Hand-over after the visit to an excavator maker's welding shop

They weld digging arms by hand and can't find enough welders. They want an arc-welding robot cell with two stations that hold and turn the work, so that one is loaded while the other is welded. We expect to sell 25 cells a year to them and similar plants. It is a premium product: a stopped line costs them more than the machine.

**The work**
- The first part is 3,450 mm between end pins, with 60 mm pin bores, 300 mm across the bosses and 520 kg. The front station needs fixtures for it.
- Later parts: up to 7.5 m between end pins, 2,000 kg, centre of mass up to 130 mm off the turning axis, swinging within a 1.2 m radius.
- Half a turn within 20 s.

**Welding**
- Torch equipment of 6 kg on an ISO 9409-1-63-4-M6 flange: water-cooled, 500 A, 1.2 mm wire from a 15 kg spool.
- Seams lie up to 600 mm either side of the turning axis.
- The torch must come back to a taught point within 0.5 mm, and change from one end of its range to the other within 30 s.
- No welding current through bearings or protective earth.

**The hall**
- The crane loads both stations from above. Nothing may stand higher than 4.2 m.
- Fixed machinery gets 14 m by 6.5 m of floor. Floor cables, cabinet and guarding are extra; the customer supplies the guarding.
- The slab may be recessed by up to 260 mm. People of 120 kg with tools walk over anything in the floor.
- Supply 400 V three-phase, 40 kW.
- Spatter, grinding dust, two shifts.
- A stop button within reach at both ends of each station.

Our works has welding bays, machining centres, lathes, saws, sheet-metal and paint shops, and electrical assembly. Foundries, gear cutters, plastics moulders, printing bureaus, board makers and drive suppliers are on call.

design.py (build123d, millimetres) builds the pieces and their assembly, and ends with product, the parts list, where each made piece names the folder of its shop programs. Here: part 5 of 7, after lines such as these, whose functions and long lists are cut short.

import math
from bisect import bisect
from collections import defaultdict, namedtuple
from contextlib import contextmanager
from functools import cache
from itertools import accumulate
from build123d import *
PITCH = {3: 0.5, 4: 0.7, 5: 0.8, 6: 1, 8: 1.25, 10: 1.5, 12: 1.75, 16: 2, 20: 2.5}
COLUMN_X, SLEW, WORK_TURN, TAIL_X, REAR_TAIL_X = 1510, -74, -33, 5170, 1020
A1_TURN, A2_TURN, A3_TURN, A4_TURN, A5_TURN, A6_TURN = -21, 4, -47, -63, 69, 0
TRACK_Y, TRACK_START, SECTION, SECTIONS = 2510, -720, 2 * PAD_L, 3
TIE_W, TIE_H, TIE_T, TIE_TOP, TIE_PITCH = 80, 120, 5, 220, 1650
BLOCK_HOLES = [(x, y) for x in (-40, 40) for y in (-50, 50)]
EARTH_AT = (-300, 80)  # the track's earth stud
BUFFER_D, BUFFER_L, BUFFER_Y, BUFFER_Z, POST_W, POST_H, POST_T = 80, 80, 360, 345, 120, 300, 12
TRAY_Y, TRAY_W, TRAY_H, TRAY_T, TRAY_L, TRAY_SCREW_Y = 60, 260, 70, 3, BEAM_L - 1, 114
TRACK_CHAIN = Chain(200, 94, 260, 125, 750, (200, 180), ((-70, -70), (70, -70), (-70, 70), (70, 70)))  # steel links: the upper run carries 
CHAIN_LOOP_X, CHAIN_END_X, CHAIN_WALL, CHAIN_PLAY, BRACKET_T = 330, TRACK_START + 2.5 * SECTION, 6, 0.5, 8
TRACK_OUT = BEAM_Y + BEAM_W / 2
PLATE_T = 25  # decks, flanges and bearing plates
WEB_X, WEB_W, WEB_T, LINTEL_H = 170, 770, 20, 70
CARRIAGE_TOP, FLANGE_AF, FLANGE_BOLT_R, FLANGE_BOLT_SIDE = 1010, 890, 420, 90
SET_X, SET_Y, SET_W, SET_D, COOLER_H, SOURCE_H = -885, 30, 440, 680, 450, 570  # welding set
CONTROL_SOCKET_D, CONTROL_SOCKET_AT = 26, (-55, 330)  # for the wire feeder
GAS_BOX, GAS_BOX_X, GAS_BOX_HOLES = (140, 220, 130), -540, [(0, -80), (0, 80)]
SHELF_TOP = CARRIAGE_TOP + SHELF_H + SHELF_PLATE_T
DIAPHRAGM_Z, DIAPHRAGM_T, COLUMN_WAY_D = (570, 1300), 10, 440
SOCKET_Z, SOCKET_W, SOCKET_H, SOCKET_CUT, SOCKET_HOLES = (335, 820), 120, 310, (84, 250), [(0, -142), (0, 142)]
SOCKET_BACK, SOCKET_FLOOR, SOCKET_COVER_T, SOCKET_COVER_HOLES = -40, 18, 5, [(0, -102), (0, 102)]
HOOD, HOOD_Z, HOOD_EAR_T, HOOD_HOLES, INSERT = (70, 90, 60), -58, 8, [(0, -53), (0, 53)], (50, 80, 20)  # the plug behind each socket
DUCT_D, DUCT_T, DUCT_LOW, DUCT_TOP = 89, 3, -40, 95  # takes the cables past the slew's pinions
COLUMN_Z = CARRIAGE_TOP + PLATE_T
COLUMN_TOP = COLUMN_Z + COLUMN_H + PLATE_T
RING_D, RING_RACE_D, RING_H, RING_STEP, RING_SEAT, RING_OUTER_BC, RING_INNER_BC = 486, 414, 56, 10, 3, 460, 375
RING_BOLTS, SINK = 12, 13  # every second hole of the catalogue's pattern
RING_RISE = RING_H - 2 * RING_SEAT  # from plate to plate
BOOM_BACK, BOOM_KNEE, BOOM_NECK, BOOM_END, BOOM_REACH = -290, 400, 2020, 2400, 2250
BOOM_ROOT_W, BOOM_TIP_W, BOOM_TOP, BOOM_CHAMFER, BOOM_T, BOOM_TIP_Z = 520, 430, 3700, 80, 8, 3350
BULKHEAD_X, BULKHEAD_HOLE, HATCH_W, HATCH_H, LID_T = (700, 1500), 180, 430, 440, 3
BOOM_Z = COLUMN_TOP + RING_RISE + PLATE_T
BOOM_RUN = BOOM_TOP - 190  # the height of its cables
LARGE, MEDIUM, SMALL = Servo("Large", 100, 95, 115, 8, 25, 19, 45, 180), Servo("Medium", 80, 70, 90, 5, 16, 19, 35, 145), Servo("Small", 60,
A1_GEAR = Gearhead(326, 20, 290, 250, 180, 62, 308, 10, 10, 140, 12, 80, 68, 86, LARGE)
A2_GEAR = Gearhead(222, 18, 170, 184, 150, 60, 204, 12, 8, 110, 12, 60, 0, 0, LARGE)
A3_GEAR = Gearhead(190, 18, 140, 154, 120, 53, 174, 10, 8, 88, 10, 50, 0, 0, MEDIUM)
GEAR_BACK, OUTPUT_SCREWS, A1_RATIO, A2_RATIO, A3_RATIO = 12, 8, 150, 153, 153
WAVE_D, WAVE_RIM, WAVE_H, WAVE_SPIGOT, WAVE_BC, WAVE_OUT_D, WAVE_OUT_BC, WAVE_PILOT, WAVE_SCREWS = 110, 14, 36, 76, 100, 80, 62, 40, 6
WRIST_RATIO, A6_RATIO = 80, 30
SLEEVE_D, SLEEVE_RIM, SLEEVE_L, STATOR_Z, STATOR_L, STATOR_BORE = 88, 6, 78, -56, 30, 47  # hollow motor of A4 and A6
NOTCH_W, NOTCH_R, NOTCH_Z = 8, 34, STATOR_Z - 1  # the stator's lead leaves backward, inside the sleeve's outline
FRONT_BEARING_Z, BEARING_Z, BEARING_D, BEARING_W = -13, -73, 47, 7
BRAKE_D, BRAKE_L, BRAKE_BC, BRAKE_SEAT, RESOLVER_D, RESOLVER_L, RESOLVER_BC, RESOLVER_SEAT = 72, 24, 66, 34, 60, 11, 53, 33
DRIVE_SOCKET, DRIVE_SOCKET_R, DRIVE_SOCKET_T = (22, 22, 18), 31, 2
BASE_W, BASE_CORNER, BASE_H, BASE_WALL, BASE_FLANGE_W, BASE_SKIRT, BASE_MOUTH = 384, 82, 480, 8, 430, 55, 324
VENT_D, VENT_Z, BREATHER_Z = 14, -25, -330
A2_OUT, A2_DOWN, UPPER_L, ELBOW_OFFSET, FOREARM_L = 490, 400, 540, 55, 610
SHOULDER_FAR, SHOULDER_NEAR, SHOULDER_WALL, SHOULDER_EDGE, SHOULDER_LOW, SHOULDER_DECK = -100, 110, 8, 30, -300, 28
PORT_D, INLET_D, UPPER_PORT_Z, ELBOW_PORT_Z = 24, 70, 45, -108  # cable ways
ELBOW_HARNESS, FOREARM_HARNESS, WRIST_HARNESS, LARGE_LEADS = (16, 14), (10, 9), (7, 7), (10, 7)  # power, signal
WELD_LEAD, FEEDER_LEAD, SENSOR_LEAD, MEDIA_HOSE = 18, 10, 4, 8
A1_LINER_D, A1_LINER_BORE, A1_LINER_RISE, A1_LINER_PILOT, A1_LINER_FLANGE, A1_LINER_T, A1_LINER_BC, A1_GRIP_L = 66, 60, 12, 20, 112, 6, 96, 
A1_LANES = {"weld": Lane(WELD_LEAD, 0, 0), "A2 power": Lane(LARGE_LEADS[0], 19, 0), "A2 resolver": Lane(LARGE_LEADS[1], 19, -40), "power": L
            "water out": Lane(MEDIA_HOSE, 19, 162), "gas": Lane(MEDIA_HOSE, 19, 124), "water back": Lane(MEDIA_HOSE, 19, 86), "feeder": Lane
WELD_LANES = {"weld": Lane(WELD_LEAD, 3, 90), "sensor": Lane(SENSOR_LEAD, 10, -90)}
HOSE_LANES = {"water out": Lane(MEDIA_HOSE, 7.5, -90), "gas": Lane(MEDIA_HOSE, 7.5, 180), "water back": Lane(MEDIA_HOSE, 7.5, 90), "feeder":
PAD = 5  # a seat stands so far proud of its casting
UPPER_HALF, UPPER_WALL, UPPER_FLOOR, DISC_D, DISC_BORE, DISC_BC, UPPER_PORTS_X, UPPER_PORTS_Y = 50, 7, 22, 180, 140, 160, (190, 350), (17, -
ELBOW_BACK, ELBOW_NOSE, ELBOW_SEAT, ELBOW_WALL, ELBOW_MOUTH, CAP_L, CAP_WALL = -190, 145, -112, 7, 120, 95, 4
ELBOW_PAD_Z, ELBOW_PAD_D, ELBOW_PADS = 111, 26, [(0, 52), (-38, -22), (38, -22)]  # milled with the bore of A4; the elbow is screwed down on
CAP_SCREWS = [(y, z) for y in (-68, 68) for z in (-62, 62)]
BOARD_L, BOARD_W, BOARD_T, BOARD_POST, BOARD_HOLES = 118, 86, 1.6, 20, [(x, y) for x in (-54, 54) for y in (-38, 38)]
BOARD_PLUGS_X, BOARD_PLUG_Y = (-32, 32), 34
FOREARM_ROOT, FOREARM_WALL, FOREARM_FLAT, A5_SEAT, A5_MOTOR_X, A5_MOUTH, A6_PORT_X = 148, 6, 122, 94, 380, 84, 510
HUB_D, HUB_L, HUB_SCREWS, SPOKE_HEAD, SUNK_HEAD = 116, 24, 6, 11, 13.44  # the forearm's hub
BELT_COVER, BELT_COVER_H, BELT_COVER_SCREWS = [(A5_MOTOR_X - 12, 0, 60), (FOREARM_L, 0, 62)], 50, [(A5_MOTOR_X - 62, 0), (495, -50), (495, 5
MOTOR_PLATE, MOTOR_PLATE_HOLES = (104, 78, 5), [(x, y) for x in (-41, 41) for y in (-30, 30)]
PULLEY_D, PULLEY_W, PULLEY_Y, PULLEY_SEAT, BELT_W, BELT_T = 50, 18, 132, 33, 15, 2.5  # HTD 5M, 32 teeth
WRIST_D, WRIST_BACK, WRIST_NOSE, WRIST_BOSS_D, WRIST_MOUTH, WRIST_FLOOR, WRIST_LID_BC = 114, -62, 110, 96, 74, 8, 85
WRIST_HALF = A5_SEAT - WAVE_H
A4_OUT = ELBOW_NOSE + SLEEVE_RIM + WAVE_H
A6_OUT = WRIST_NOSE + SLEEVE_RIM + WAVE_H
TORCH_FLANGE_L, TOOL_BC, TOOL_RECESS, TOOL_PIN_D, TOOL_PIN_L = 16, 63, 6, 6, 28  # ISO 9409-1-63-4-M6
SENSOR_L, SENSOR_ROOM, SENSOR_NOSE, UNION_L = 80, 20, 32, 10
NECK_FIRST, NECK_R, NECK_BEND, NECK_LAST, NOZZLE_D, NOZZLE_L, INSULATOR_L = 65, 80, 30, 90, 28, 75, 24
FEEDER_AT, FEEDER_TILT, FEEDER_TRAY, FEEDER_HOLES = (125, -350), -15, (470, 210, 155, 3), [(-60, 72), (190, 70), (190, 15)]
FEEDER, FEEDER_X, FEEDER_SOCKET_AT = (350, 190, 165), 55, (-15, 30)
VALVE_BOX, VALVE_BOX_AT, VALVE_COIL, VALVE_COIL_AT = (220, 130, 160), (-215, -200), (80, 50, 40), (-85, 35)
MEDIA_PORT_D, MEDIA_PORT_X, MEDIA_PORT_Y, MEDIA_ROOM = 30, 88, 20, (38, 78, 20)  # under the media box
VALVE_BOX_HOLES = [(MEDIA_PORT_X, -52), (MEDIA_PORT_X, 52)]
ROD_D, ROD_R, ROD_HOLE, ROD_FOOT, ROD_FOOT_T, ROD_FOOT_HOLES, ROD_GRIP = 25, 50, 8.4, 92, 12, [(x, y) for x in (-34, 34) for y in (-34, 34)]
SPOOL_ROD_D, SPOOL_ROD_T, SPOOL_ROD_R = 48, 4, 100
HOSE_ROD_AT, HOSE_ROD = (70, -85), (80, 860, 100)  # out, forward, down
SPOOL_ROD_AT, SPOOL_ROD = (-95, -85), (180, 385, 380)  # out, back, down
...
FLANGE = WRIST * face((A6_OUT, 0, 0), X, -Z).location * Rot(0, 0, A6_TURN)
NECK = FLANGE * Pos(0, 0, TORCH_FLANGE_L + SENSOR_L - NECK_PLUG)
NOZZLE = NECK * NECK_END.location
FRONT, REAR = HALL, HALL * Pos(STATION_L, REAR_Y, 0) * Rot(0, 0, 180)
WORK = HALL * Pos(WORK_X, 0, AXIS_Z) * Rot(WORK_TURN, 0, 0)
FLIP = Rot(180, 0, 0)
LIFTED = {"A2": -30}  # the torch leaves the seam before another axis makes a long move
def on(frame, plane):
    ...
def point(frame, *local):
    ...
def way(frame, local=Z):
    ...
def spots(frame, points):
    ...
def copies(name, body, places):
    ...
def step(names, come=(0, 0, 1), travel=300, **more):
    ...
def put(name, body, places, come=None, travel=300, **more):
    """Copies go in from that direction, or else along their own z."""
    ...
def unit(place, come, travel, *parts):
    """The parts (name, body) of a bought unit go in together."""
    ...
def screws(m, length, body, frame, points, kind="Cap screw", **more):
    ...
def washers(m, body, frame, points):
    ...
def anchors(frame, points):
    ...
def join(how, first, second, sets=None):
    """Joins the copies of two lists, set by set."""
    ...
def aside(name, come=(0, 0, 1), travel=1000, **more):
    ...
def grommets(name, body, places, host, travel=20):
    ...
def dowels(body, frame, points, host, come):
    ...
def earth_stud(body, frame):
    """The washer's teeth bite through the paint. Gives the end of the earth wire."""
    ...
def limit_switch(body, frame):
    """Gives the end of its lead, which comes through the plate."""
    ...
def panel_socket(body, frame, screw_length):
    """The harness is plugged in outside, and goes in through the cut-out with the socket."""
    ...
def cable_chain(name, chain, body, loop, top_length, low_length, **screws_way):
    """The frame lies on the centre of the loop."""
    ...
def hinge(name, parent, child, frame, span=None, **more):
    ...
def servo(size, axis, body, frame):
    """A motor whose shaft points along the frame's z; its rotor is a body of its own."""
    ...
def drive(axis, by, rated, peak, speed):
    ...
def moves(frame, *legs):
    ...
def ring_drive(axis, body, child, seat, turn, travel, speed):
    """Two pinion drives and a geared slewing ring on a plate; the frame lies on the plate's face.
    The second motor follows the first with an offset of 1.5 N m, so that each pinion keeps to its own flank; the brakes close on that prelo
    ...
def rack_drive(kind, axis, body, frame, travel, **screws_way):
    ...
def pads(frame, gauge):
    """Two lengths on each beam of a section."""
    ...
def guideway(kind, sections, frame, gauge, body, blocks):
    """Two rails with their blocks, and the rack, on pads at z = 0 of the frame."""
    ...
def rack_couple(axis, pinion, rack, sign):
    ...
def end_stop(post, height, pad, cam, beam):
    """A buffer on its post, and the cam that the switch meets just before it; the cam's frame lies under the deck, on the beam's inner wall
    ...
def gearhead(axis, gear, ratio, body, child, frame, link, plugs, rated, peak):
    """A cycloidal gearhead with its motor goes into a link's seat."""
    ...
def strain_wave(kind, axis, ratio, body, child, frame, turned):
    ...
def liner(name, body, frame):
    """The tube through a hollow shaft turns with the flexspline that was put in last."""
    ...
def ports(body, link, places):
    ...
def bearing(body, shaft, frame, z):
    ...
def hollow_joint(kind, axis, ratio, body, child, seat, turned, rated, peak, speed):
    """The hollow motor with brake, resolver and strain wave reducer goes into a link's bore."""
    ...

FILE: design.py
def lay_shoulder():
    body = "shoulder"
    dowels("boom", BASE, BASE_DOWELS, ["Boom flange-1"], (0, 0, -1))
    put("Arm base", "boom", BASE, (0, 0, -1))
    put("Breather", "boom", on(BASE, base_side(0)) * Pos(0, BREATHER_Z), travel=30)
    screws(16, 50, "boom", on(BASE, level(-PLATE_T, -1)), BASE_BOLTS)
    top = on(SHOULDER, SHOULDER_TOP)
    hinge("A1", "boom", body, top * FLIP, (-175 + A1_TURN - SLEW, 175 + A1_TURN - SLEW), after=LIFTED)
    gearhead("A1", A1_GEAR, A1_RATIO, "boom", body, on(BASE, BASE_SEAT), top * Pos(0, 0, A1_GEAR.height) * FLIP, 90, 810, 2400)
    casting, near, deck = put("Shoulder", body, SHOULDER, (0, 0, -1)), SHOULDER * Pos(0, 0, SHOULDER_NEAR), top * Pos(0, 0, -SHOULDER_DECK)
    ports(body, casting, [on(SHOULDER, face((*at, SHOULDER_FAR), -Z)) for at in SHOULDER_PORTS])
    for name, places in (("Weld grommet", MEDIA_PORTS[:1]), ("Hose grommet", MEDIA_PORTS[1:]), ("Blind grommet", SHOULDER_PLUGS)):
        grommets(name, body, spots(near, places), casting)
    screws(12, 45, body, deck * FLIP, output_holes(A1_GEAR))
    tube = put("A1 liner", body, deck, (0, 0, -1), 420)
    screws(5, 16, body, deck * Pos(0, 0, -A1_LINER_T) * FLIP, A1_LINER_HOLES)
    grommets("A1 grip", body, on(BASE, BASE_SEAT.offset(A1_GEAR.height + SHOULDER_DECK + A1_LINER_T)), tube, 300)  # the twist of A1 spreads over the free length in the base
    put("Shoulder hatch", body, hatch := on(SHOULDER, SHOULDER_UNDER), travel=100)
    screws(5, 12, body, hatch * Pos(0, 0, LID_T), UNDER_HOLES, "Button screw")
    hinge("A2", body, "upper arm", on(SHOULDER, SHOULDER_SEAT), (-78, 176), after={"A1": A1_TURN - SLEW})  # 254 in all, with the arm straight out from the boom
    gearhead("A2", A2_GEAR, A2_RATIO, body, "upper arm", on(SHOULDER, SHOULDER_SEAT), on(A2, level(SHOULDER_FAR - PAD, -1)), 180, 800, 2400)
    put("Hub cover", body, cover := on(SHOULDER, SHOULDER_HUB), travel=100)
    screws(5, 12, body, cover * Pos(0, 0, LID_T), HUB_HOLES, "Button screw")


def lay_arm():
    far, body = way(SHOULDER, -Z), "upper arm"
    ports(body, put("Upper arm", body, UPPER, far, 200), [spots(UPPER, [(x, y, UPPER_PORT_Z) for x in UPPER_PORTS_X]) for y in UPPER_PORTS_Y])
    side = on(ELBOW, ELBOW_SIDE)
    hinge("A3", body, "elbow", side, (-142, 78))
    with aside("elbow", way(SHOULDER), 500):
        ports("elbow", put("Elbow", "elbow", ELBOW), [on(ELBOW, face((*at, ELBOW_PORT_Z), -Z)) for at in ELBOW_PORTS])
        screws(8, 12, "elbow", on(ELBOW, ELBOW_FLANK), ELBOW_PADS, "Button screw")  # they blank the pads
        gearhead("A3", A3_GEAR, A3_RATIO, "elbow", body, side, on(A2 * Pos(UPPER_L, 0), level(ELBOW_SEAT, -1)), 180, 400, 1030)
        hinge("A4", "elbow", "forearm", nose := on(ELBOW, ELBOW_FRONT), (-183 - A4_TURN, 183 - A4_TURN), after=LIFTED)
        hollow_joint("Wrist", "A4", WRIST_RATIO, "elbow", "forearm", nose, on(FOREARM, ELBOW_FRONT.offset(SLEEVE_RIM)), 55, 160, 378)
        rear = on(ELBOW, ELBOW_REAR)
        put("Board post", "elbow", spots(rear, BOARD_HOLES), travel=20)
        put("Sensor board", "elbow", rear * Pos(0, 0, BOARD_POST), travel=50)
        screws(3, 8, "elbow", rear * Pos(0, 0, BOARD_POST + BOARD_T), BOARD_HOLES)
        put("Elbow cap", "elbow", ELBOW, way(rear), 100)
        screws(5, 16, "elbow", rear * Pos(0, 0, 6), CAP_SCREWS, path=[[120 * v for v in way(rear)]])
    for inner, outer, gear in UPPER_HUBS:
        washers(gear.out_screw, body, floor := on(UPPER, inner) * Pos(0, 0, -UPPER_FLOOR) * FLIP, output_holes(gear))
        screws(gear.out_screw, 40, body, floor * Pos(0, 0, WASHERS[gear.out_screw][2]), output_holes(gear))
        put("Joint cap", body, cap := on(UPPER, outer), travel=50)
        screws(5, 12, body, cap * Pos(0, 0, 4), DISC_HOLES, "Button screw")


def lay_forearm():
    body, out = "forearm", way(FOREARM, X)
    hub = on(FOREARM, face((A4_OUT, 0, 0), X))
    join("press", put("Forearm hub", body, hub, travel=50), put("Harness grip", body, hub * Pos(0, 0, 10), travel=20))  # takes the twist of A4 off the wrist's plugs
    screws(5, 20, body, hub * Pos(0, 0, 10), WAVE_OUT_HOLES)
    seat, motor_face = on(FOREARM, A5_FACE), on(FOREARM, A5_MOTOR_FACE)
    hinge("A5", body, "wrist", on(FOREARM, face((FOREARM_L, 0, 0), Y)), (-126 - A5_TURN, 129 - A5_TURN), after=LIFTED)
    with aside("forearm", out, 150):
        casting = put("Forearm", body, FOREARM)
        carrier = put("Bearing carrier", body, seat, way(seat, -Z), 50)
        outer, inner = bearing(body, "A5 shaft", seat, A5_BEARING_Z)
        with aside("A5 reducer", way(seat), 150):
            shaft = put("A5 shaft", "A5 shaft", seat)
            front_outer, front_inner = bearing(body, "A5 shaft", seat, FRONT_BEARING_Z)
            plug = strain_wave("Wrist", "A5", -WRIST_RATIO, body, "wrist", seat, turned := on(WRIST, face((0, A5_SEAT, 0), -Y)))[2]
        screws(5, 25, body, seat * Pos(0, 0, WAVE_RIM), WAVE_HOLES)
        join("press", liner("Short liner", "wrist", turned), put("Wrist grip", "wrist", turned * Pos(0, 0, LINER_TOP), travel=20))  # takes the twist of A5 off the plugs of A6
        with aside("A5 motor", way(motor_face), 150):
            put("Motor plate", body, motor_face)
            motor = servo(SMALL, "A5", body, motor_face * Rot(0, 0, 180))
        screws(4, 12, body, motor_face * Pos(0, 0, MOTOR_PLATE[2]), MOTOR_PLATE_HOLES)
        wheel = motor_face * Pos(0, 0, PULLEY_Y - FOREARM_FLAT)
        small, large = put("Motor pulley", "A5 rotor", wheel, travel=50), put("Reducer pulley", "A5 shaft", wheel * Pos(FOREARM_L - A5_MOTOR_X, 0), travel=50)
        belt = put("Belt", body, wheel, in_place="wound")
        put("Belt cover", body, cover := on(FOREARM, FOREARM_SIDE), travel=80)
        screws(4, 12, body, cover * Pos(0, 0, 5), BELT_COVER_SCREWS, path=[[70 * v for v in way(cover)]])
    join("glue", casting + [outer, front_outer], carrier)
    join("press", [plug, inner, front_inner], shaft)
    join("clamp", large + small, shaft + motor[1:])
    hinge("A5 shaft", body, "A5 shaft", seat)
    COUPLES.append({"follows": "A5 rotor", "drive": "A5 shaft", "between": large + small, "belt": belt[0]})
    drive("A5", motor, 40, 120, 378)
    for spoke in HUB_SPOKES:
        screws(6, 20, body, on(FOREARM, spoke.offset(SPOKE_HEAD)), CENTRE, "Countersunk screw")


def lay_wrist():
    body = "wrist"
    put("Wrist", body, WRIST, way(WRIST, -Y), 150)
    screws(5, 20, body, on(WRIST, WRIST_PAD) * Pos(0, 0, -WRIST_FLOOR) * FLIP, WAVE_OUT_HOLES, path=[[160 * v for v in way(WRIST, -Y)]])
    hinge("A6", body, "torch", FLANGE, (-360 - A6_TURN, 360 - A6_TURN), after=LIFTED)
    hollow_joint("Torch", "A6", A6_RATIO, body, "torch", on(WRIST, WRIST_FRONT), FLANGE * Pos(0, 0, -WAVE_H), 20, 50, 974)
    for name, plane, holes, t in (("Wrist lid", WRIST_LID, WRIST_LID_HOLES, LID_T), ("Wrist cap", WRIST_REAR, WRIST_CAP_HOLES, 5)):
        put(name, body, on(WRIST, plane), travel=50)
        screws(4, 12 if t > LID_T else 10, body, on(WRIST, plane.offset(t)), holes, "Button screw")
    grommets("Hose cuff", body, on(WRIST, WRIST_REAR.offset(WRIST_CAP_H)), ["Wrist cap-1"])
    flange = put("Torch flange", "torch", FLANGE, travel=50)
    join("press", put(f"Dowel {TOOL_PIN_D}x{TOOL_PIN_L}", "torch", spots(FLANGE * Pos(0, 0, 0.5 - TOOL_PIN_IN), TOOL_PIN_AT), travel=40), flange)
    screws(5, 20, "torch", FLANGE * Pos(0, 0, TORCH_FLANGE_L - 6), WAVE_OUT_HOLES)
    put("Shock sensor", "torch", FLANGE * Pos(0, 0, TORCH_FLANGE_L), travel=50)
    screws(6, 20, "torch", FLANGE * Pos(0, 0, TORCH_FLANGE_L + 8), SENSOR_HOLES)
    parts = [(name, NECK) for name in ("Torch neck", "Neck sheath", "Union nut", "Wire liner")] + [(name, NOZZLE) for name in ("Contact tip", "Nozzle insulator", "Gas nozzle")]
    step([copies(name, "torch", place)[0] for name, place in parts], way(NECK), 80)


def lay_welding_gear():
    body, near = "shoulder", way(SHOULDER)
    put("Feeder tray", body, tray := SHOULDER * FEEDER_PLACE, travel=100)
    put("Wire feeder", body, tray * Pos(FEEDER_X, 0, FEEDER_TRAY[3]), travel=250)
    screws(8, 16, body, tray * Pos(0, 0, FEEDER_TRAY[3] + 5), FEEDER_HOLES, path=[[220 * v for v in near]])
    unit(box := SHOULDER * Pos(*VALVE_BOX_AT, SHOULDER_NEAR), near, 100, ("Media box", body), ("Valve coil", body))
    screws(8, 16, body, box * Pos(0, 0, 5), VALVE_BOX_HOLES, path=[[220 * v for v in near]])
    for name, d, at, tip, parts in (("Hose rod", ROD_D, HOSE_ROD_AT, HOSE_ROD_END, ("Spring balancer", "Hose holder")), ("Spool rod", SPOOL_ROD_D, SPOOL_ROD_AT, SPOOL_ROD_END, ("Wire spool",))):
        foot = SHOULDER * Pos(*at, SHOULDER_NEAR)
        with aside(name.lower(), near, 400):
            join("weld", put("Rod foot", body, foot), put(name, body, rod := foot * Pos(0, 0, ROD_FOOT_T)))
        screws(8, 20, body, rod, ROD_FOOT_HOLES)
        unit(end := rod * tip, (0, 0, -1), 60, *[(part, body) for part in parts])
        screws(8, 5 * math.ceil(d / 5) + 20, body, on(end, rod_screw(d)), CENTRE)
    wall = on(BASE, base_side(180))
    put("Cleaner spacer", "boom", spots(wall, CLEANER_FIXINGS))
    box = wall * Pos(-CLEANER_AT[0], CLEANER_AT[1] + PLATE_T, CLEANER_GAP) * Plane((0, 0, 0), x_dir=-X, z_dir=Y).location
    with aside("cleaning box", way(wall), 300):
        join("weld", put("Cleaner front", "boom", box), put("Cleaner hood", "boom", box, way(wall)))
        put("Torch cleaner", "boom", floor := on(box, CLEANER_FLOOR), way(box, -X), 300)
        screws(6, 12, "boom", floor * Pos(0, 0, -CLEANER_T) * FLIP, CLEANER_HOLES)
        join("rests", put("Spray bottle", "boom", box * Pos(*BOTTLE_AT, CLEANER_BOX[2] / 2), travel=50), ["Cleaner hood-1"])
    screws(8, 70, "boom", wall * Pos(0, 0, CLEANER_GAP + CLEANER_T), CLEANER_FIXINGS)
    put("Junction box", "boom", box := on(BASE, base_side(-90)) * Pos(0, JUNCTION_Z), travel=100)
    screws(6, 12, "boom", box * Pos(0, 0, 5), JUNCTION_HOLES, path=[[250 * v for v in way(box)]])


def housing(frame, body, base, front, rear, sides):
    """Welds a positioner's housing; its near side lies toward -y."""
    seat, back_at = on(frame, face((0, 0, AXIS_Z), X)), frame * Rot(0, 0, -90)
    face_plate, back = put(front, body, seat, (0, 0, 1)), put(rear, body, back_at)
    walls = [put(name, body, on(frame, face((0, y, 0), -Y)), way(frame, Y * math.copysign(1, y)))[0] for name, y in zip(sides, (SIDE_T - HOUSING_W / 2, HOUSING_W / 2))]
    eyes = put("Lifting eye", body, spots(frame * Pos(-130, 0, HOUSING_TOP), [(0, s * (HOUSING_W / 2 - 21)) for s in (-1, 1)]))
    for first, second in ((face_plate + back + walls, base), (face_plate + back, walls), (face_plate + eyes, back)):
        join("weld", first, second, 1)
    join("weld", eyes, walls)
    return seat, face_plate, back_at


def close_housing(body, back_at):
    put("Housing lid", body, slope := on(back_at, SLOPE), travel=100)
    screws(6, 10, body, slope * Pos(0, 0, LID_T), SLOPE_HOLES, "Button screw")


def insulated_faceplate(name, body, place):
    plate = put(name, body, place * FLIP)
    join("glue", put("Ring insulator", body, place * FLIP, travel=30), plate)
    return plate


def bolt_faceplate(body, place):
    floor = place * Pos(0, 0, FACEPLATE_T - CUP_DEPTH)
    put("Insulating cup", body, spots(floor, INNER_BOLTS), travel=50)
    put("Washer M12", body, spots(floor * Pos(0, 0, CUP_FLOOR), INNER_BOLTS), travel=30)
    screws(12, 40, body, floor * Pos(0, 0, CUP_FLOOR + WASHERS[12][2]), INNER_BOLTS)
    return place * Pos(0, 0, FACEPLATE_T)


def fixture(end, body, frame, datum):
    with aside(end.lower() + " fixture", way(frame), 200):
        base = put(end + " fixture", body, frame)
        cheeks = put(end + " cheek", body, [on(frame, Plane((s * (CHEEK_IN + PLATE_T / 2), 0, PLATE_T), x_dir=Y, z_dir=X)) for s in (-1, 1)], way(frame))
        ribs = put("Cheek rib", body, [on(frame * Rot(0, 0, a), face((CHEEK_IN + PLATE_T, 0, PLATE_T), -Y)) for a in (180, 0)], way(frame))
        bars = put("Fixture bar", body, spots(frame * Pos(0, 0, PLATE_T), [(0, -FIXTURE_BAR_Y), (0, FIXTURE_BAR_Y)]))
        join("weld", cheeks + ribs + bars, base)
        join("weld", ribs, cheeks)
        join("press", put("Datum bush", body, datum, travel=60), [cheeks[end == "Tail"]])
        put("Draw plate", body, on(datum, DRAW_FACE.offset(-DRAW_PLATE_T)), travel=50)
        screws(8, 35, body, on(datum, DRAW_FACE), DRAW_HOLES)
    screws(16, 55, body, frame * Pos(0, 0, PLATE_T), FIXTURE_HOLES, path=[[500 * v for v in way(frame)]])


def lay_headstock(axis, station, turn):
    body, head = "floor", station * Pos(HOUSING_L, 0, 0)
    with aside(axis + " headstock"):
        base = put("Headstock base", body, plate := head * Pos(-HOUSING_L / 2, 0, 0))
        seat, front, back_at = housing(head, body, base, "Headstock front", "Housing back", ("Headstock near side", "Headstock far side"))
        join("weld", put("Gear guard", body, seat) + put("Gear guard", body, seat * Rot(0, 0, 180)), front)
    MOUNTED.extend(base)
    put("Nut M16", body, spots(plate * Pos(0, 0, HOUSING_Z), LEVELLERS), travel=20)
    screws(16, 55, body, plate * Pos(0, 0, 55), LEVELLERS)
    anchors(plate * Pos(0, 0, HOUSING_Z), HEAD_ANCHORS)
    hinge(axis, body, axis, seat, after=LIFTED)
    ring_drive(axis, body, axis, seat, turn, HOUSING_L, 12)
    EARTHS[axis] = earth_stud(body, head * Pos(*HOUSING_EARTH, HOUSING_Z))
    lay_panel(head)
    grommets("Housing grommet", body, on(back_at, INLET), [f"Housing back-{len(AT['Housing back'])}"])
    close_housing(body, back_at)
    unit(brush := seat * Pos(*BRUSH_AT), way(seat), 150, ("Brush insulator", body), ("Brush holder", body), ("Return brush", body))
    screws(8, 25, body, brush * Pos(0, 0, BRUSH_FOOT_T), BRUSH_HOLES)
    SWITCHES[axis] = limit_switch(body, seat * Pos(*WORK_SWITCH_AT))
    place, behind = seat * Pos(0, 0, RING_RISE) * Rot(0, 0, turn), way(seat, -Z)
    with aside(axis + " faceplate", way(place), 200):
        plate = insulated_faceplate("Headstock faceplate", axis, place)
        join("weld", put("Turn cam", axis, place * Pos(*WORK_SWITCH_AT) * FLIP), plate)
        put("Slip ring", axis, place, behind, 50)
        put("Button screw M8x20", axis, [at * FLIP for at in spots(place * Pos(0, 0, -SLIP_T), SLIP_HOLES)], travel=40)
        put("Work socket", axis, socket := place * Pos(*WORK_SOCKET_AT[0]), travel=100)
        screws(12, 25, axis, socket * Pos(0, 0, -SLIP_T) * FLIP, CENTRE)
    return bolt_faceplate(axis, place)


def near_side(head):
    return on(head, face((0, -HOUSING_W / 2, 0), -Y))


def lay_panel(head):
    body, side = "floor", near_side(head)
    put("Terminal block", body, side * Pos(*TERMINALS_AT, -SIDE_T) * FLIP, path=moves(head, (0, 130, 0), (0, 0, 300), (-HOUSING_L, 0, 0)))
    screws(8, 20, body, side * Pos(*TERMINALS_AT), TERMINAL_HOLES, "Button screw")
    put("Socket plate", body, panel := side * Pos(*PANEL_AT), travel=50)
    screws(6, 16, body, panel * Pos(0, 0, BACK_T), PANEL_HOLES, "Button screw")
    panel_socket(body, panel * Pos(0, 0, BACK_T), 12)
    unit(lamp := side * Pos(*LAMP_BOX_AT), way(side), 50, ("Lamp box", body), ("Lamp lens", body), ("Headstock stop button", body))
    screws(6, 16, body, lamp * Pos(0, 0, 5), LAMP_BOX_HOLES)
    grommets("Hole plug", body, side * Pos(*SIDE_PLUG_AT), [f"Headstock near side-{len(AT['Headstock near side'])}"])
    washers(12, body, edge := side * Pos(-PLATE_T / 2, 0), lashing := [(0, z) for z in LASHING_Z])
    screws(12, 25, body, edge * Pos(0, 0, WASHERS[12][2]), lashing)
    put("Guard strip", body, cover := on(head, face((GUARD_L / 2, -GUARD_AF / 2, AXIS_Z), -Y)), travel=50)
    screws(6, 10, body, cover * Pos(0, 0, LID_T), GUARD_STRIP_HOLES, "Button screw")

def lay_pendant():
    body, side = "floor", near_side(FRONT * Pos(HOUSING_L, 0, 0))
    hook = put("Pendant hook", body, side * Pos(*HOOK_AT), travel=30)
    drop = (PENDANT_EYE_D - HOOK_D) / 2
    place = side * Pos(HOOK_AT[0], HOOK_AT[1] - drop, 12) * Rot(0, 0, math.degrees(math.atan2(*PENDANT_EYE))) * Pos(-PENDANT_EYE[0], -PENDANT_EYE[1])
    parts = [copies(name, body, place)[0] for name in ("Pendant", "Pendant screen", "Stop button")]
    join("linked", step(parts, path=[[0, 0, drop], [0, -150, 0]])[:1], hook)  # it hangs behind the hook's head and lifts off


def pit_chain_lengths(tail_x):
    """The upper and the lower run of a tailstock's chain; its loop travels half as far as the tailstock."""
    loop_x = PIT_LOOP_X + (tail_x - TAIL_X) / 2
    return tail_x - DOG_X - PLATE_T / 2 - loop_x, PIT_CHAIN_END_X - loop_x


def pit_loop(station, tail_x):
    return station * Pos(PIT_CHAIN_END_X - pit_chain_lengths(tail_x)[1], PIT_CHAIN_Y, PIT_CHAIN_Z)


def lay_pit(name, station):
    """Gives its two buffers."""
    bed, middles = station * Pos(0, 0, PIT_BED_Z), [PIT_RAIL_START + (k + 0.5) * SECTION for k in range(PIT_SECTIONS)]
    sleepers_at = [(x, 0) for x in (PIT_START + 75, *[PIT_RAIL_START + 100 + k * (PIT_RAIL_L - 200) / (SLEEPERS - 1) for k in range(SLEEPERS)])]
    with aside(f"{name} pit bed"):
        sleepers = put("Pit sleeper", "floor", spots(bed, sleepers_at))
        beams = [put("Pit beam", "floor", bed * Pos(x, s * PIT_RAIL_Y, PIT_BEAM_H / 2))[0] for x in middles for s in (-1, 1)]
        guides = [put("Cover guide", "floor", bed * Pos(PIT_START + k * GUIDE_L, s * GUIDE_Y, PIT_BEAM_H / 2))[0] for k in (0.5, 1.5) for s in (-1, 1)]
        seats = [pad for x in middles for pad in pads(station * Pos(x, 0, PIT_RAIL_Z), PIT_RAIL_Y)]
        ends = put("Pit end", "floor", [on(station, face((x, 0, 0), X)) for x in (PIT_START - SIDE_T / 2, PIT_BACK + SIDE_T / 2)], (0, 0, 1))
        tray = put("Pit tray", "floor", bed * Pos(PIT_TRAY_X, PIT_CHAIN_Y))
        join("weld", put("Chain rest", "floor", bed * Pos(CHAIN_REST_X, PIT_CHAIN_Y, PIT_TRAY[3] + CHAIN_REST[1] / 2) * Rot(0, 0, 90)), tray)
        for a, b, sets in ((sleepers[1:4] + sleepers[3:], beams, 2), (ends[:1] + sleepers + ends[1:], guides, 2), (guides[:2], guides[2:], 2), (seats, beams, 4), (sleepers[2:5], tray, 1)):
            join("weld", a, b, sets)
        buffers = []
        for s, x, beam in zip((-1, 1), SHIFT, beams[1::2]):
            pad = on(bed, face((x - DOG_X + s * (PLATE_T / 2 + BUFFER_L), PIT_WALL_Y - POST_W / 2, PIT_POST_H - BUFFER_D / 2), -s * X, Z))
            buffers += end_stop("Pit post", PIT_POST_H, pad, station * Pos(x - SLIDE_SWITCH_X, PIT_WALL_Y, HOUSING_Z - PLATE_T), [beam])
    MOUNTED.extend(sleepers)
    anchors(bed, [p for at in sleepers_at for p in shifted(SLEEPER_ANCHORS, *at)])
    EARTHS[f"{name} pit"] = earth_stud("floor", AT["Pit end"][-2] * Pos(*PIT_EARTH_AT, SIDE_T / 2))
    return buffers


def lay_station(name, station, tail_x, turn, seams, closed=0, **more):
    """A pit with its tailstock and covers."""
    body, spindle, axis, tail = f"{name} tailstock", f"{name} spindle", f"{name} shift", station * Pos(tail_x, 0, 0) * Rot(0, 0, 180)
    buffers = lay_pit(name, station)
    blocks = spots(tail * Pos(0, 0, PIT_RAIL_Z), SLIDE_BLOCKS)
    rack = guideway("Pit", PIT_SECTIONS, station * Pos(PIT_END - PIT_RAIL_L / 2, 0, PIT_RAIL_Z), PIT_RAIL_Y, body, blocks)
    JOINTS.append({"name": axis, "type": "slide", "on": "floor", "moves": body, "at": point(tail), "axis": way(station, X), "range": [x - tail_x for x in SHIFT], **more})
    with aside(body):
        slide = put("Tailstock slide", body, deck := tail * Pos(0, 0, HOUSING_Z))
        seat, _, back_at = housing(tail, body, slide, "Tailstock front", "Tailstock back", ("Tailstock side", "Tailstock side"))
        dog = put("Stop dog", body, on(tail, face((DOG_X, 0, 0), X)), (0, 0, -1))
        join("weld", put("Cover bar", body, deck * Pos(SHEET_BAR_X, 0)) + dog, slide)
        motor, pinion = rack_drive("Pit", axis, body, deck * Pos(*SHIFT_PINION_AT) * Rot(0, 0, 180) * FLIP, 1900)
        SWITCHES[axis] = limit_switch(body, deck * Pos(*SLIDE_SWITCH_AT, -PLATE_T) * FLIP)
        EARTHS[axis] = earth_stud(body, deck * Pos(*HOUSING_EARTH) * Rot(0, 0, -90))
    screws(12, 40, body, deck, [p for at in SLIDE_BLOCKS for p in shifted(BLOCK_HOLES, *at)])
    STOPPED.extend({"joint": axis, "at": x - tail_x, "between": [*dog, buffer]} for x, buffer in zip(SHIFT, buffers))
    rack_couple(axis, pinion, rack, 1)
    drive(axis, motor, 4700, 14000, 60)
    cable_chain(name.title(), PIT_CHAIN, body, pit_loop(station, tail_x), *pit_chain_lengths(tail_x), path=moves(station, (0, 0, PIT_CHAIN.radius), (0, -150, 0), (0, 0, 500)))
    close_housing(body, back_at)
    for toe in TOES:
        put("Toe plate", body, on(tail, toe), (0, 0, 1), 100)
        screws(5, 12, body, on(tail, toe.offset(LID_T)), TOE_HOLES, "Button screw")
    for s in (-1, 1):
        put("Button screw M8x12", body, [on(tail, face((x, s * HOUSING_W / 2, z), s * Y)) for x, z in TAIL_BLANKS], travel=30)
    unit(box := on(tail, face((JOG_AT[0], HOUSING_W / 2, JOG_AT[1]), Y, -X)), way(box), 100, ("Jog box", body), ("Tailstock stop button", body))
    screws(6, 16, body, box * Pos(0, 0, 5), JOG_HOLES)
    ring_at = seat * Pos(0, 0, -RING_SEAT)
    step(copies("Plain outer ring", body, ring_at) + copies("Plain inner ring", spindle, ring_at * Rot(0, 0, turn)), way(seat), 100)
    screws(12, 55, body, ring_at * Pos(0, 0, RING_H - RING_STEP - SINK), OUTER_BOLTS)
    hinge(spindle, body, spindle, seat)
    place = seat * Pos(0, 0, RING_RISE) * Rot(0, 0, turn)
    with aside(spindle + " faceplate", way(place), 200):
        insulated_faceplate("Tailstock faceplate", spindle, place)
    front = bolt_faceplate(spindle, place)
    lay_covers(name, station, tail_x, seams, closed)
    return front


def pit_cover(k, body, place):
    """A cover with the lip under its near end and the lip on its far end."""
    top, (width, _, height) = SHEET_TOP - k * SHEET_STEP, SHEET_LIP
    with aside(f"pit cover {len(AT['Cover lip'])}", travel=300):
        sheet = put(f"Pit cover {'ABCDEF'[k]}", body, place)
        if k < SHEETS - 1:
            join("weld", put("Cover lip", body, place * Pos(width / 2, 0, top - SHEET_T - height), (0, 0, -1)), sheet)
        if k:
            join("weld", put("Cover lip", body, place * Pos(SHEET_L - width / 2, 0, top)), sheet)


def lay_covers(name, station, tail_x, seams, closed):
    body, under, under_x = f"{name} tailstock", "floor", PIT_START + SHEET_T
    pit_cover(SHEETS - 1, under, place := station * Pos(under_x, 0, 0))
    screws(6, 16, under, on(place, Plane.YZ), SHEET_END_HOLES, "Button screw")
    room = tail_x + closed - SHEET_BAR_X - seams[0] - SHEET_L  # between the second cover's lip and the bar that pushes it
    for k in range(SHEETS - 2, 0, -1):
        sheet, out = f"{name} cover {k}", seams[k - 1] - under_x
        pit_cover(k, sheet, place := station * Pos(seams[k - 1], 0, 0))
        JOINTS.append({"name": sheet, "type": "slide", "on": under, "moves": sheet, "at": point(place), "axis": way(station, X), "lifts_off": True, "after": {f"{name} shift": closed},
                       "range": [max(room + 20 + 2 * SHEET_LIP[0] - FIRST_SHEET_L, 8 - out), min(room - 20, SHEET_L - 2 * SHEET_LIP[0] - out)]})
        under, under_x = sheet, seams[k - 1]
    pit_cover(0, body, place := station * Pos(tail_x - SHEET_BAR_X + 14 - FIRST_SHEET_L, 0, 0))
    screws(6, 16, body, place * Pos(FIRST_SHEET_L - 14, 0, SHEET_TOP), SHEET_BAR_HOLES, "Button screw")
    bellows = put(f"{name.title()} bellows", body, place := station * Pos(tail_x - SLIDE_BACK, 0, 0))
    screws(6, 12, body, place * Pos(0, 0, HOUSING_Z + LID_T), BELLOWS_HOLES, "Button screw")
    screws(6, 12, "floor", on(station, face((PIT_BACK - LID_T, 0, 0), -X, -Y)), SHEET_END_HOLES, "Button screw")
    SLINGS.append([*bellows, body, "floor"])


DATUMS = [on(WORK, face((x, -WORK_W / 2, 0), Y)) for x in (0, WORK_L)]
UNPINNED = {"tail screw": 15 * 360, "tail pin": PIN_END - PIN_TIP}  # with the work on the crane


def lay_work(head, tail):
    fixture("Head", "work", head, DATUMS[0])
    fixture("Tail", "front spindle", tail, DATUMS[1])
    work = put("Excavator arm", "work", WORK, path=[[600 * v for v in way(WORK, -Z)], [1500 * v for v in way(WORK, -Y)]])
    for datum, pin, screw in zip(DATUMS, ("work", "tail pin"), ("work", "tail screw")):
        put("Work pin", pin, datum, travel=400)
        screws(16, 50, screw, seat := on(datum, DRAW_FACE), CENTRE)
    JOINTS.append({"name": pin, "type": "slide", "on": "work", "moves": pin, "at": point(datum), "axis": way(datum), "range": [0, UNPINNED[pin]], "comes_out": True, "after": {screw: UNPINNED[screw]}})
    JOINTS.append({"name": screw, "type": "screw", "on": pin, "moves": screw, "at": point(seat), "axis": way(seat), "pitch": PITCH[16], "range": [0, UNPINNED[screw]], "comes_out": True})
    join("magnet", put("Work clamp", "work", on(WORK, face((WORK_CLAMP_X, WORK_W / 2 - 12, 0), Y))), work)
    lying = math.degrees(math.atan2(305 - 62, 2700))
    put("Excavator arm", "floor", HALL * Pos(*LOOSE_WORK_AT, 75) * Rot(0, 0, LOOSE_WORK_TURN) * Rot(0, 0.28 - lying, 0), (0, 0, 1))


# Cables and hoses

BLACK, POWER, FEEDBACK, RETURN, GAS, EARTH = "black rubber", "#e07a1c rubber", "#3c8c4a rubber", "#a8322c rubber", "#2f5fa8 rubber", "green and yellow rubber"
TRUNK_X, TRUNK_Y, TRUNK_BACK, FEED_X, PIT_FEED_X = -1280, 1430, 6380, CHAIN_END_X + 750, 9000
ARM_FEEDS = (0, 15, -20), (0, ELBOW_HARNESS[0], 0), (1, 19, 22)  # power of A1 and A2, power from A3 on, signals: socket, diameter, place


def via(body, frame, *places):
    """Places on a cable's way; one of six numbers also gives its direction."""
    return [(body, Vector(point(frame, *p[:3])), Vector(way(frame, Vector(p[3:]))) if p[3:] else None) for p in places]


def back(route):
    return [(body, at, given and -given) for body, at, given in reversed(route)]


def cable(d, finish, *legs):
    route = [place for leg in legs for place in leg]
    runs = [(b[1] - a[1]).normalized() for a, b in zip(route, route[1:])]
    ways = [a + b for a, b in zip(runs[:1] + runs, runs + runs[-1:])]
    rounded = lambda vector, digits: [round(v, digits) for v in vector]
    CABLES.append({"d": d, "finish": finish, "through": [[body, rounded(at, 1), rounded((given or free).normalized(), 3)] for (body, at, given), free in zip(route, ways)]})


def leads(axis, sizes, starts, *legs):
    """The power lead with the brake's cores, and the resolver lead, each from its start and then side by side to a motor's plugs."""
    body, frame, plugs = PLUGS[axis]
    for d, finish, plug, start in zip(sizes, (POWER, FEEDBACK), plugs, starts):
        beside = Vector(way(frame, Y)) * math.copysign(d / 2, plug.Y)
        cable(d, finish, start, [(owner, at + beside, given) for leg in legs for owner, at, given in leg], via(body, frame, (*plug, -1, 0, 0)))


def trunk(lane, d, end_x):
    """From the cabinet round the end of the track, and along the floor."""
    x, y, z = TRUNK_X + 24 * lane, TRUNK_Y + 24 * lane, d / 2
    return via("floor", HALL, (200, TRUNK_BACK - 24 * lane, z, -1, 0, 0), (x + 200, TRUNK_BACK - 24 * lane, z, -1, 0, 0), (x, TRUNK_BACK - 24 * lane - 200, z, 0, -1, 0), (x, y + 200, z, 0, -1, 0), (x + 200, y, z, 1, 0, 0), (end_x, y, z, 1, 0, 0))


def round_loop(body, loop, r, top_length, low_length):
    """From a chain's fixed end, round its loop at radius r, to its moving end."""
    bend = [(-r * sin(a), 0, -r * cos(a), -cos(a), 0, sin(a)) for a in range(0, 181, 45)]
    return via("floor", loop, (low_length + 40, 0, -r, -1, 0, 0)) + via(body, loop, *bend, (top_length + 30, 0, r, 1, 0, 0))


def in_chain(lane):
    """Across and up; the cables lie in two layers of four."""
    return TRAY_Y + 30 * (1.5 - lane % 4), 24 * (lane // 4 - 0.5)


def through_chain(lane, d):
    """Under the beam, over the tray's wall and through the chain into the carriage."""
    (y, up), x, z = in_chain(lane), FEED_X - 24 * lane, d / 2
    fixed = via("floor", TRACK, (x, -TRACK_OUT - 150, z, 0, 1, 0), (x, -350, z, 0, 1, 0), (x, -200, 160, 0, 0, 1), (x - 30, TRAY_Y - TRAY_W / 2, TIE_TOP + TRAY_H + 25, -0.5, 1, 0), (x - 220, y, TIE_TOP + TRAY_H, -1, 0, -0.2))
    return fixed + round_loop("carriage", TRACK * Pos(CHAIN_LOOP_X, y, CHAIN_Z), TRACK_CHAIN.radius + up, CHAIN_TOP_L, CHAIN_END_X - CHAIN_LOOP_X)


def up_column(u, v):
    """From the carriage through the duct in the slewing ring and through the boom, into the arm's base."""
    low = via("carriage", CARRIAGE, (u, v, CARRIAGE_TOP, 0, 0, 1), (u, v, COLUMN_TOP - 420, 0, 0, 1), (u, v, COLUMN_TOP + DUCT_TOP, 0, 0, 1))
    return low + via("boom", BOOM * Pos(0, 1.3 * u, v), (0, 0, BOOM_Z + 200, 0, 0, 1), (BULKHEAD_X[0] - 200, 0, BOOM_RUN, 1, 0, 0), (BOOM_REACH - 200, 0, BOOM_RUN, 1, 0, 0), (BOOM_REACH + v, 0, BOOM_TIP_Z, 0, 0, -1))


def through_a1(line):
    """Down past the motor, through the liner and out of its grip."""
    grip, (u, v) = AT["A1 grip"][0], lane_at(A1_LANES[line])
    return via("boom", grip, (u, v, -A1_LINER_TOP - 130, 0, 0, 1)) + via("shoulder", grip, (u, v, 2, 0, 0, 1))


def into_media_box(line):
    name, lanes = ("Weld grommet", WELD_LANES) if line in WELD_LANES else ("Hose grommet", HOSE_LANES)
    return via("shoulder", AT[name][0] * Pos(*lane_at(lanes[line])), (0, 0, -SHOULDER_WALL - 4, 0, 0, 1), (0, 0, MEDIA_ROOM[2], 0, 0, 1))


def into_plug(body, k, u, v):
    return via(body, AT["Harness plug"][k], (u, v, HOOD[2], 0, 0, -1))


def lay_robot_cables():
    top = CHAIN_TOP
    fed = lambda lane, d: trunk(lane, d, FEED_X - 550) + through_chain(lane, d)
    inside = lambda lane: via("carriage", CARRIAGE, (-WEB_X, in_chain(lane)[0], top + in_chain(lane)[1], 1, 0, 0))
    shelf = CARRIAGE * Pos(SET_X, SET_Y, SHELF_TOP)
    out_back = lambda lane, x: via("carriage", CARRIAGE, (x, 250, top, 0, 1, 0), (x - 60, 520, top + 30), (-400, 600, top + 200 + 30 * lane))
    box = on(BASE, base_side(-90)) * Pos(0, JUNCTION_Z)
    panel = lambda k, u, v: via("carriage", AT["Panel socket"][k], (u, v, SOCKET_BACK, 0, 0, -1), (u, v, -130))
    plug = lambda k, u, v: via("carriage", CARRIAGE, (2 * u, 50 * k - 80 - v, CARRIAGE_TOP, 0, 0, 1), (u, -130 - v, COLUMN_Z + SOCKET_Z[k] + HOOD_Z - 150, 0, 0, 1)) + into_plug("carriage", k, u, v)
    for k, lane, d, u, v in ((0, 3, 18, 0, -25), (0, 4, 15, -20, 0), (0, 5, ELBOW_HARNESS[0], 20, 0), (1, 6, 19, 20, -10), (1, 7, 16, -20, -10)):  # to the column's plugs: three power cables, two signal cables
        cable(d, BLACK, fed(lane, d), inside(lane), plug(k, u, v))
    for k, d, u in ARM_FEEDS:
        cable(d, BLACK, panel(k, u, 90), up_column(u, 0)[1:], via("boom", box, (u, 20, -BASE_WALL - 4, 0, 0, 1), (u, 20, JUNCTION[2] - 25, 0, 0, 1)))
    cable(18, BLACK, fed(0, 18), inside(0), out_back(0, -90), via("carriage", shelf, (0, SET_D / 2, COOLER_H + 120, 0, -1, 0)))  # mains
    cable(12, GAS, fed(1, 12), inside(1), out_back(1, -40), via("carriage", CARRIAGE, (GAS_BOX_X, GAS_BOX[1] / 2, SHELF_TOP + 60, 0, -1, 0)))
    source = lambda z, x, y: via("carriage", shelf, (-110, -SET_D / 2 - 25, COOLER_H + z, 0, -1, 0), (-80, -SET_D / 2 - 120 - z / 4, COOLER_H - 50), (150, -SET_D / 2 - 140, -100 - z / 4)) + via("carriage", CARRIAGE, (x - 150, -560, y), (x, -300, y, 0, 1, 0))
    brush = lambda k: via("floor", AT["Brush holder"][k], (0, -60, -200), (0, 0, -PLATE_T - 20, 0, 0, 1), (0, 0, BRUSH_FOOT_T, 0, 0, 1))
    splice = via("floor", HALL, (300, TRUNK_Y + 48, 9, -1, 0, 0))
    cable(18, RETURN, source(120, -100, top + 30), back(through_chain(2, 18) + inside(2)), via("floor", HALL, (FEED_X - 550, TRUNK_Y + 48, 9, -1, 0, 0)), splice, into_headstock(FRONT, 0, 18), brush(0))
    cable(18, RETURN, splice, back(trunk(8, 18, 0))[1:], to_rear(-8, 18), into_headstock(REAR, 0, 18), brush(1))
    cable(WELD_LEAD, BLACK, source(250, 60, top + 60), up_column(0, 20), through_a1("weld"), into_media_box("weld"))  # welding current, 95 mm2
    window = lambda x: via("carriage", CARRIAGE, (x - 330, -520, top + 160), (x - 60, -480, top + 30), (x, -330, top + 10, 0, 1, 0), (x, -130, top + 50))
    valve = lambda x: via("carriage", CARRIAGE, (GAS_BOX_X + x, -GAS_BOX[1] / 2, SHELF_TOP + 60, 0, -1, 0), (GAS_BOX_X + x, -420, SHELF_TOP + 20))
    water = lambda x: via("carriage", shelf, (x, -SET_D / 2 - 25, 90, 0, -1, 0), (x + 60, -SET_D / 2 - 130, 0))
    for line, finish, start, u in (("gas", GAS, valve(0), 0), ("water out", GAS, water(-40), -14), ("water back", RETURN, water(-100), 14)):
        cable(MEDIA_HOSE, finish, start, window(u), up_column(u, -20), through_a1(line), into_media_box(line))
    control = via("carriage", shelf, (CONTROL_SOCKET_AT[0], -SET_D / 2 - 25, COOLER_H + CONTROL_SOCKET_AT[1], 0, -1, 0), (-20, -SET_D / 2 - 110, COOLER_H), (60, -SET_D / 2 - 110, 0))
    cable(FEEDER_LEAD, BLACK, control, window(28), up_column(-17, 18), through_a1("feeder"), into_media_box("feeder"))  # the feeder's 42 V on 2 x 1.5 mm2, and two screened pairs for its speed and tacho
    interface = via("carriage", shelf, (40, -170, COOLER_H + SOURCE_H + 60, 0, 0, 1), (170, -220, COOLER_H + SOURCE_H + 110), (SET_W / 2 + 50, -260, COOLER_H + SOURCE_H, 0, 0, -1),
                    (SET_W / 2 + 50, -SET_D / 2 - 60, 160, 0, 0, -1))
    for start, x in ((valve(35), -35), (interface, -50)):
        cable(6, BLACK, start, window(x), plug(1, x + 23, 28))
    cable(4, BLACK, via("carriage", shelf, (-40, -280, COOLER_H + SOURCE_H + 30, 0, -1, 0.6), (-100, -SET_D / 2 - 50, COOLER_H + SOURCE_H + 20), (-175, -SET_D / 2 - 45, COOLER_H + 200), (-132, -SET_D / 2 - 15, COOLER_H + 120, 1, 0, 0)))  # return of the nozzle's touch signal
    cable(7, EARTH, trunk(-4, 7, 0)[:4], via("floor", AT["Earth lug"][0], (-150, EARTH_AT[1] - 4, 200), (-20, EARTH_AT[1] - 10, 40)), EARTHS["track"][1:])
    leads("track", LARGE_LEADS, [back(plug(k, 0, 28)) for k in (0, 1)], via("carriage", CARRIAGE, (0, -110, top), (0, -130, top - 80)))
    for axis, s, v in (("slew", -1, 20), ("slew second", 1, 50)):
        leads(axis, LARGE_LEADS, [panel(k, 0, v) for k in (0, 1)], via("carriage", CARRIAGE, (50 + 50 * s, -160, COLUMN_Z + SOCKET_Z[1] + 220, 0, 0, 1), (60 + 60 * s, 110 * s - 60, COLUMN_Z + DIAPHRAGM_Z[1]), (0, 255 * s, COLUMN_TOP - 420, 0, 0, 1)))
    cable(4, BLACK, back(plug(1, 14, 28)), via("carriage", CARRIAGE, (40, 120, top - 60)), SWITCHES["track"])
    cable(4, BLACK, panel(1, -25, 20), via("carriage", CARRIAGE, (-140, 80, COLUMN_Z + DIAPHRAGM_Z[1]), (-90, 250, COLUMN_TOP - 250)), SWITCHES["slew"])


def drive_leads(body, sleeve):
    """From stator, brake and resolver to a hollow motor's sockets. Gives the ends of the power and the signal cable that plug into them."""
    cable(6, POWER, via(body, sleeve, (0, NOTCH_R - 1, STATOR_Z - 4, 0, 0.4, -1), (0, SLEEVE_D / 2 - 4, -SLEEVE_L, 0, 0, -1), (0, BRAKE_D / 2 + 3.3, SOCKETS_Z, 0, 0, -1)))
    cable(3, BLACK, via(body, sleeve, (-7, 33, BRAKE_Z), (-7, 33, SOCKETS_Z)))
    cable(4, FEEDBACK, via(body, sleeve, (0, -RESOLVER_D / 2, BRAKE_Z - 3, 0, -1, -1), (0, -RESOLVER_D / 2 - 6, SOCKETS_Z, 0, 0, -1)))
    return [via(body, sleeve, (DRIVE_SOCKET[0] / 2 - 8, s * DRIVE_SOCKET_R, SOCKETS_Z - DRIVE_SOCKET[2] / 2, -1, 0, 0)) for s in (1, -1)]

def lay_arm_cables():
    box = on(BASE, base_side(-90)) * Pos(0, JUNCTION_Z)
    power, far_power, signal = (via("boom", box, (u, -15, JUNCTION[2] - 25, 0, 0, -1), (u, -15, -BASE_WALL, 0, 0, -1)) for _, _, u in ARM_FEEDS)
    leads("A1", LARGE_LEADS, [power, signal], via("boom", BASE, (-60, -110, JUNCTION_Z - 20), (30, -125, JUNCTION_Z - 40)))
    first, second = UPPER_PORTS_X
    branches = [via("elbow", ELBOW, (x + 15, y - 10, -20)) for x, y in ELBOW_PORTS]
    loop = lambda x, r, angles, z: [(x + r * cos(a), r * sin(a), z) for a in angles]  # slack for the joint's whole range
    for k, (d, start, y) in enumerate(zip(ELBOW_HARNESS, (far_power + through_a1("power"), signal + through_a1("signal")), UPPER_PORTS_Y)):
        cable(d, BLACK, start, via("shoulder", SHOULDER, (120, -190, -20 * k, 1, -0.5, 0), (*SHOULDER_PORTS[k], SHOULDER_FAR, 0, 0, -1)),
              via("shoulder", SHOULDER * Pos(*A2_AT), *loop(0, 180 + 20 * k, (170, 215, 260), SHOULDER_FAR - 38)),
              via("upper arm", UPPER, *loop(0, 165 + 35 * k, (300, 330), UPPER_HALF + 28), (first, y, UPPER_PORT_Z, 0, 0, -1), ((first + second) / 2, y, -22, 1, 0, 0), (second, y, UPPER_PORT_Z, 0, 0, 1),
                  *loop(UPPER_L, 245 + 25 * k, (160, 130), UPPER_HALF + 24)),
              via("elbow", ELBOW, (*ELBOW_PORTS[k], ELBOW_PORT_Z, 0, 0, 1)), branches[k])
    cable(6, BLACK, via("boom", box, (-JUNCTION[0] / 2, -60, 60, -1, 0, 0)), via("boom", BASE, (-190, 260, -330)), via("boom", AT["Torch cleaner"][0], (-CLEANER[0] / 2, 0, 50, 1, 0, 0)))
    leads("A2", LARGE_LEADS, [power + through_a1("A2 power"), signal + through_a1("A2 resolver")], via("shoulder", SHOULDER, (120, -190, 30), (300, -320, 60)))
    leads("A3", (8, 6), branches, via("elbow", ELBOW, (-100, -ELBOW_OFFSET, 25)))
    for d, branch, s, end in zip(WRIST_HARNESS, branches, (1, -1), drive_leads("elbow", AT["Drive sockets"][0])):
        cable(d, BLACK, branch, via("elbow", ELBOW, (-50, 45, s * DRIVE_SOCKET_R), (-5, 50, s * DRIVE_SOCKET_R, 1, 0, 0)), end)
    board = on(ELBOW, ELBOW_REAR) * Pos(0, 0, BOARD_POST)
    for x in BOARD_PLUGS_X:
        cable(4, BLACK, branches[1], via("elbow", board, (x / 2, 35, -BOARD_POST), (x, BOARD_W / 2 + 14, -2, 0, 0, 1), (x, BOARD_W / 2 + 2, 24), (x, BOARD_PLUG_Y, 10, 0, 0, -1)))
    forks = [via("forearm", FOREARM, (275, 18, 2 * z)) for z in abreast(FOREARM_HARNESS)]
    for d, branch, z, fork in zip(FOREARM_HARNESS, branches, abreast(FOREARM_HARNESS), forks):
        cable(d, BLACK, branch, via("elbow", ELBOW, (-50, 5, z), (10, 0, z, 1, 0, 0)), via("forearm", FOREARM, (A4_OUT + HUB_L, 0, z, 1, 0, 0)), fork)
    leads("A5", (6, 5), forks)
    sleeve, over = AT["Drive sockets"][1], PULLEY_Y + PULLEY_W
    for d, fork, z, end in zip(WRIST_HARNESS, forks, abreast(WRIST_HARNESS), drive_leads("wrist", sleeve)):
        cable(d, BLACK, fork, via("forearm", FOREARM, (A5_MOTOR_X - 35, 50 - z, 44), (A5_MOTOR_X + 45, 68 - z, 42), (A6_PORT_X - 32, 76, z + 12), (A6_PORT_X, FOREARM_FLAT - 14, z, 0, 1, 0), (A6_PORT_X + 25, over + 10, z, 1, 0, 0), (FOREARM_L - 22, over + 14, z, 1, 0, 0),
                                  (FOREARM_L, PULLEY_Y + 10, z, 0, -1, 0)), via("wrist", WRIST, (0, WRIST_HALF, z, 0, -1, 0)), end)
    sensor = AT["Shock sensor"][0]
    cable(SENSOR_LEAD, BLACK, back(into_media_box("sensor")), via("shoulder", SHOULDER, (120, -190, -20, 1, -0.5, 0)))  # shock switch and nozzle touch join the elbow's signal cable
    cable(3, BLACK, via("torch", sensor, (-25, 0, 40, -1, 0, 2), (-27, 0, SENSOR_L)), via("torch", NOZZLE, (-17, 0, -60), (-18, 0, -15), (-NOZZLE_D / 2, 0, 5, 1, 0, 2)))  # touch lead, on the nozzle's clip
    feeder, holder, spool = AT["Wire feeder"][0], AT["Hose holder"][0], AT["Wire spool"][0]
    cuff = WRIST_BACK - WRIST_CAP_H - 4
    cable(34, BLACK, via("shoulder", feeder, (FEEDER[0] / 2 + 30, -30, FEEDER[2] - 50, 1, 0, 0)), via("shoulder", SHOULDER, (740, -505, 215)), via("shoulder", holder, (*HOLDER_AT, 1, 0, 0)),
          via("forearm", SHOULDER, (1300, -330, 130)), via("wrist", WRIST, (WRIST_BACK - 165, -38, -60, 0.5, 0.42, 0.75)), via("torch", WRIST, (cuff - 22, 0, 0, 1, 0, 0), (cuff, 0, 0, 1, 0, 0)))  # torch hose
    # Its lines: 35 mm2 of copper in the water's return, the water's feed, the wire's conduit with the gas round it, the lead of shock switch and nozzle touch.
    # They turn with the torch, and nothing holds them in the wrist: the twist of A6 spreads over the 1.8 m to the feeder.
    for d, finish, inside, end in ((11, RETURN, (-7, 2), (0, -10)), (7, GAS, (7, 5), (0, 8.5)), (9, BLACK, (3, -4), (0, 0)), (SENSOR_LEAD, BLACK, (0, 10), (-10, 0))):
        cable(d, finish, via("torch", WRIST, (cuff, *inside, 1, 0, 0), (A6_OUT - 10, *inside, 1, 0, 0)), via("torch", sensor, (*end, SENSOR_ROOM, 0, 0, 1)))
    inlet = (-FEEDER[0] / 2 - 20, 0, FEEDER[2] - 50)
    cable(10, GAS, via("shoulder", spool, (0, 0, -SPOOL_D - 5, 0, 1, -0.6)), via("shoulder", SHOULDER, (-330, -720, 330), (-170, -420, 260)), via("shoulder", feeder, (*inlet, 1, 0, 0)))  # wire conduit
    cable(28, BLACK, via("shoulder", SHOULDER, (VALVE_BOX_AT[0] + 40, VALVE_BOX_AT[1] - VALVE_BOX[1] / 2, SHOULDER_NEAR + 60, 0, -1, 0)), via("shoulder", feeder, (-FEEDER[0] / 2, -50, 55, 1, 0, 0)))  # current, gas and water in one sleeve
    cable(FEEDER_LEAD, BLACK, via("shoulder", SHOULDER, (VALVE_BOX_AT[0] + 20, VALVE_BOX_AT[1] - VALVE_BOX[1] / 2, SHOULDER_NEAR + 25, 0, -1, 0)),
          via("shoulder", feeder, (-FEEDER[0] / 2 - 20, *FEEDER_SOCKET_AT, 1, 0, 0)))  # supply and control, and the cores of the torch's sensors


def to_rear(lane, d, end_x=STATION_L - 300):
    """From the cabinet along the back of the rear pit."""
    return via("floor", HALL, *[(x, TRUNK_BACK + 24 * lane, d / 2, 1, 0, 0) for x in (230, end_x)])


def into_headstock(station, lane, d):
    (y, z), x, side = circle(34, 5)[lane], -250 - 24 * lane, 1 if station is FRONT else -1
    return via("floor", station, (x, side * (TRUNK_Y - 400), d / 2, 0, -side, 0), (x, side * 250, d / 2, 0, -side, 0), (0, y, INLET.origin.Z + z, 1, 0, 0), (30, y, INLET.origin.Z + z, 1, 0, 0))
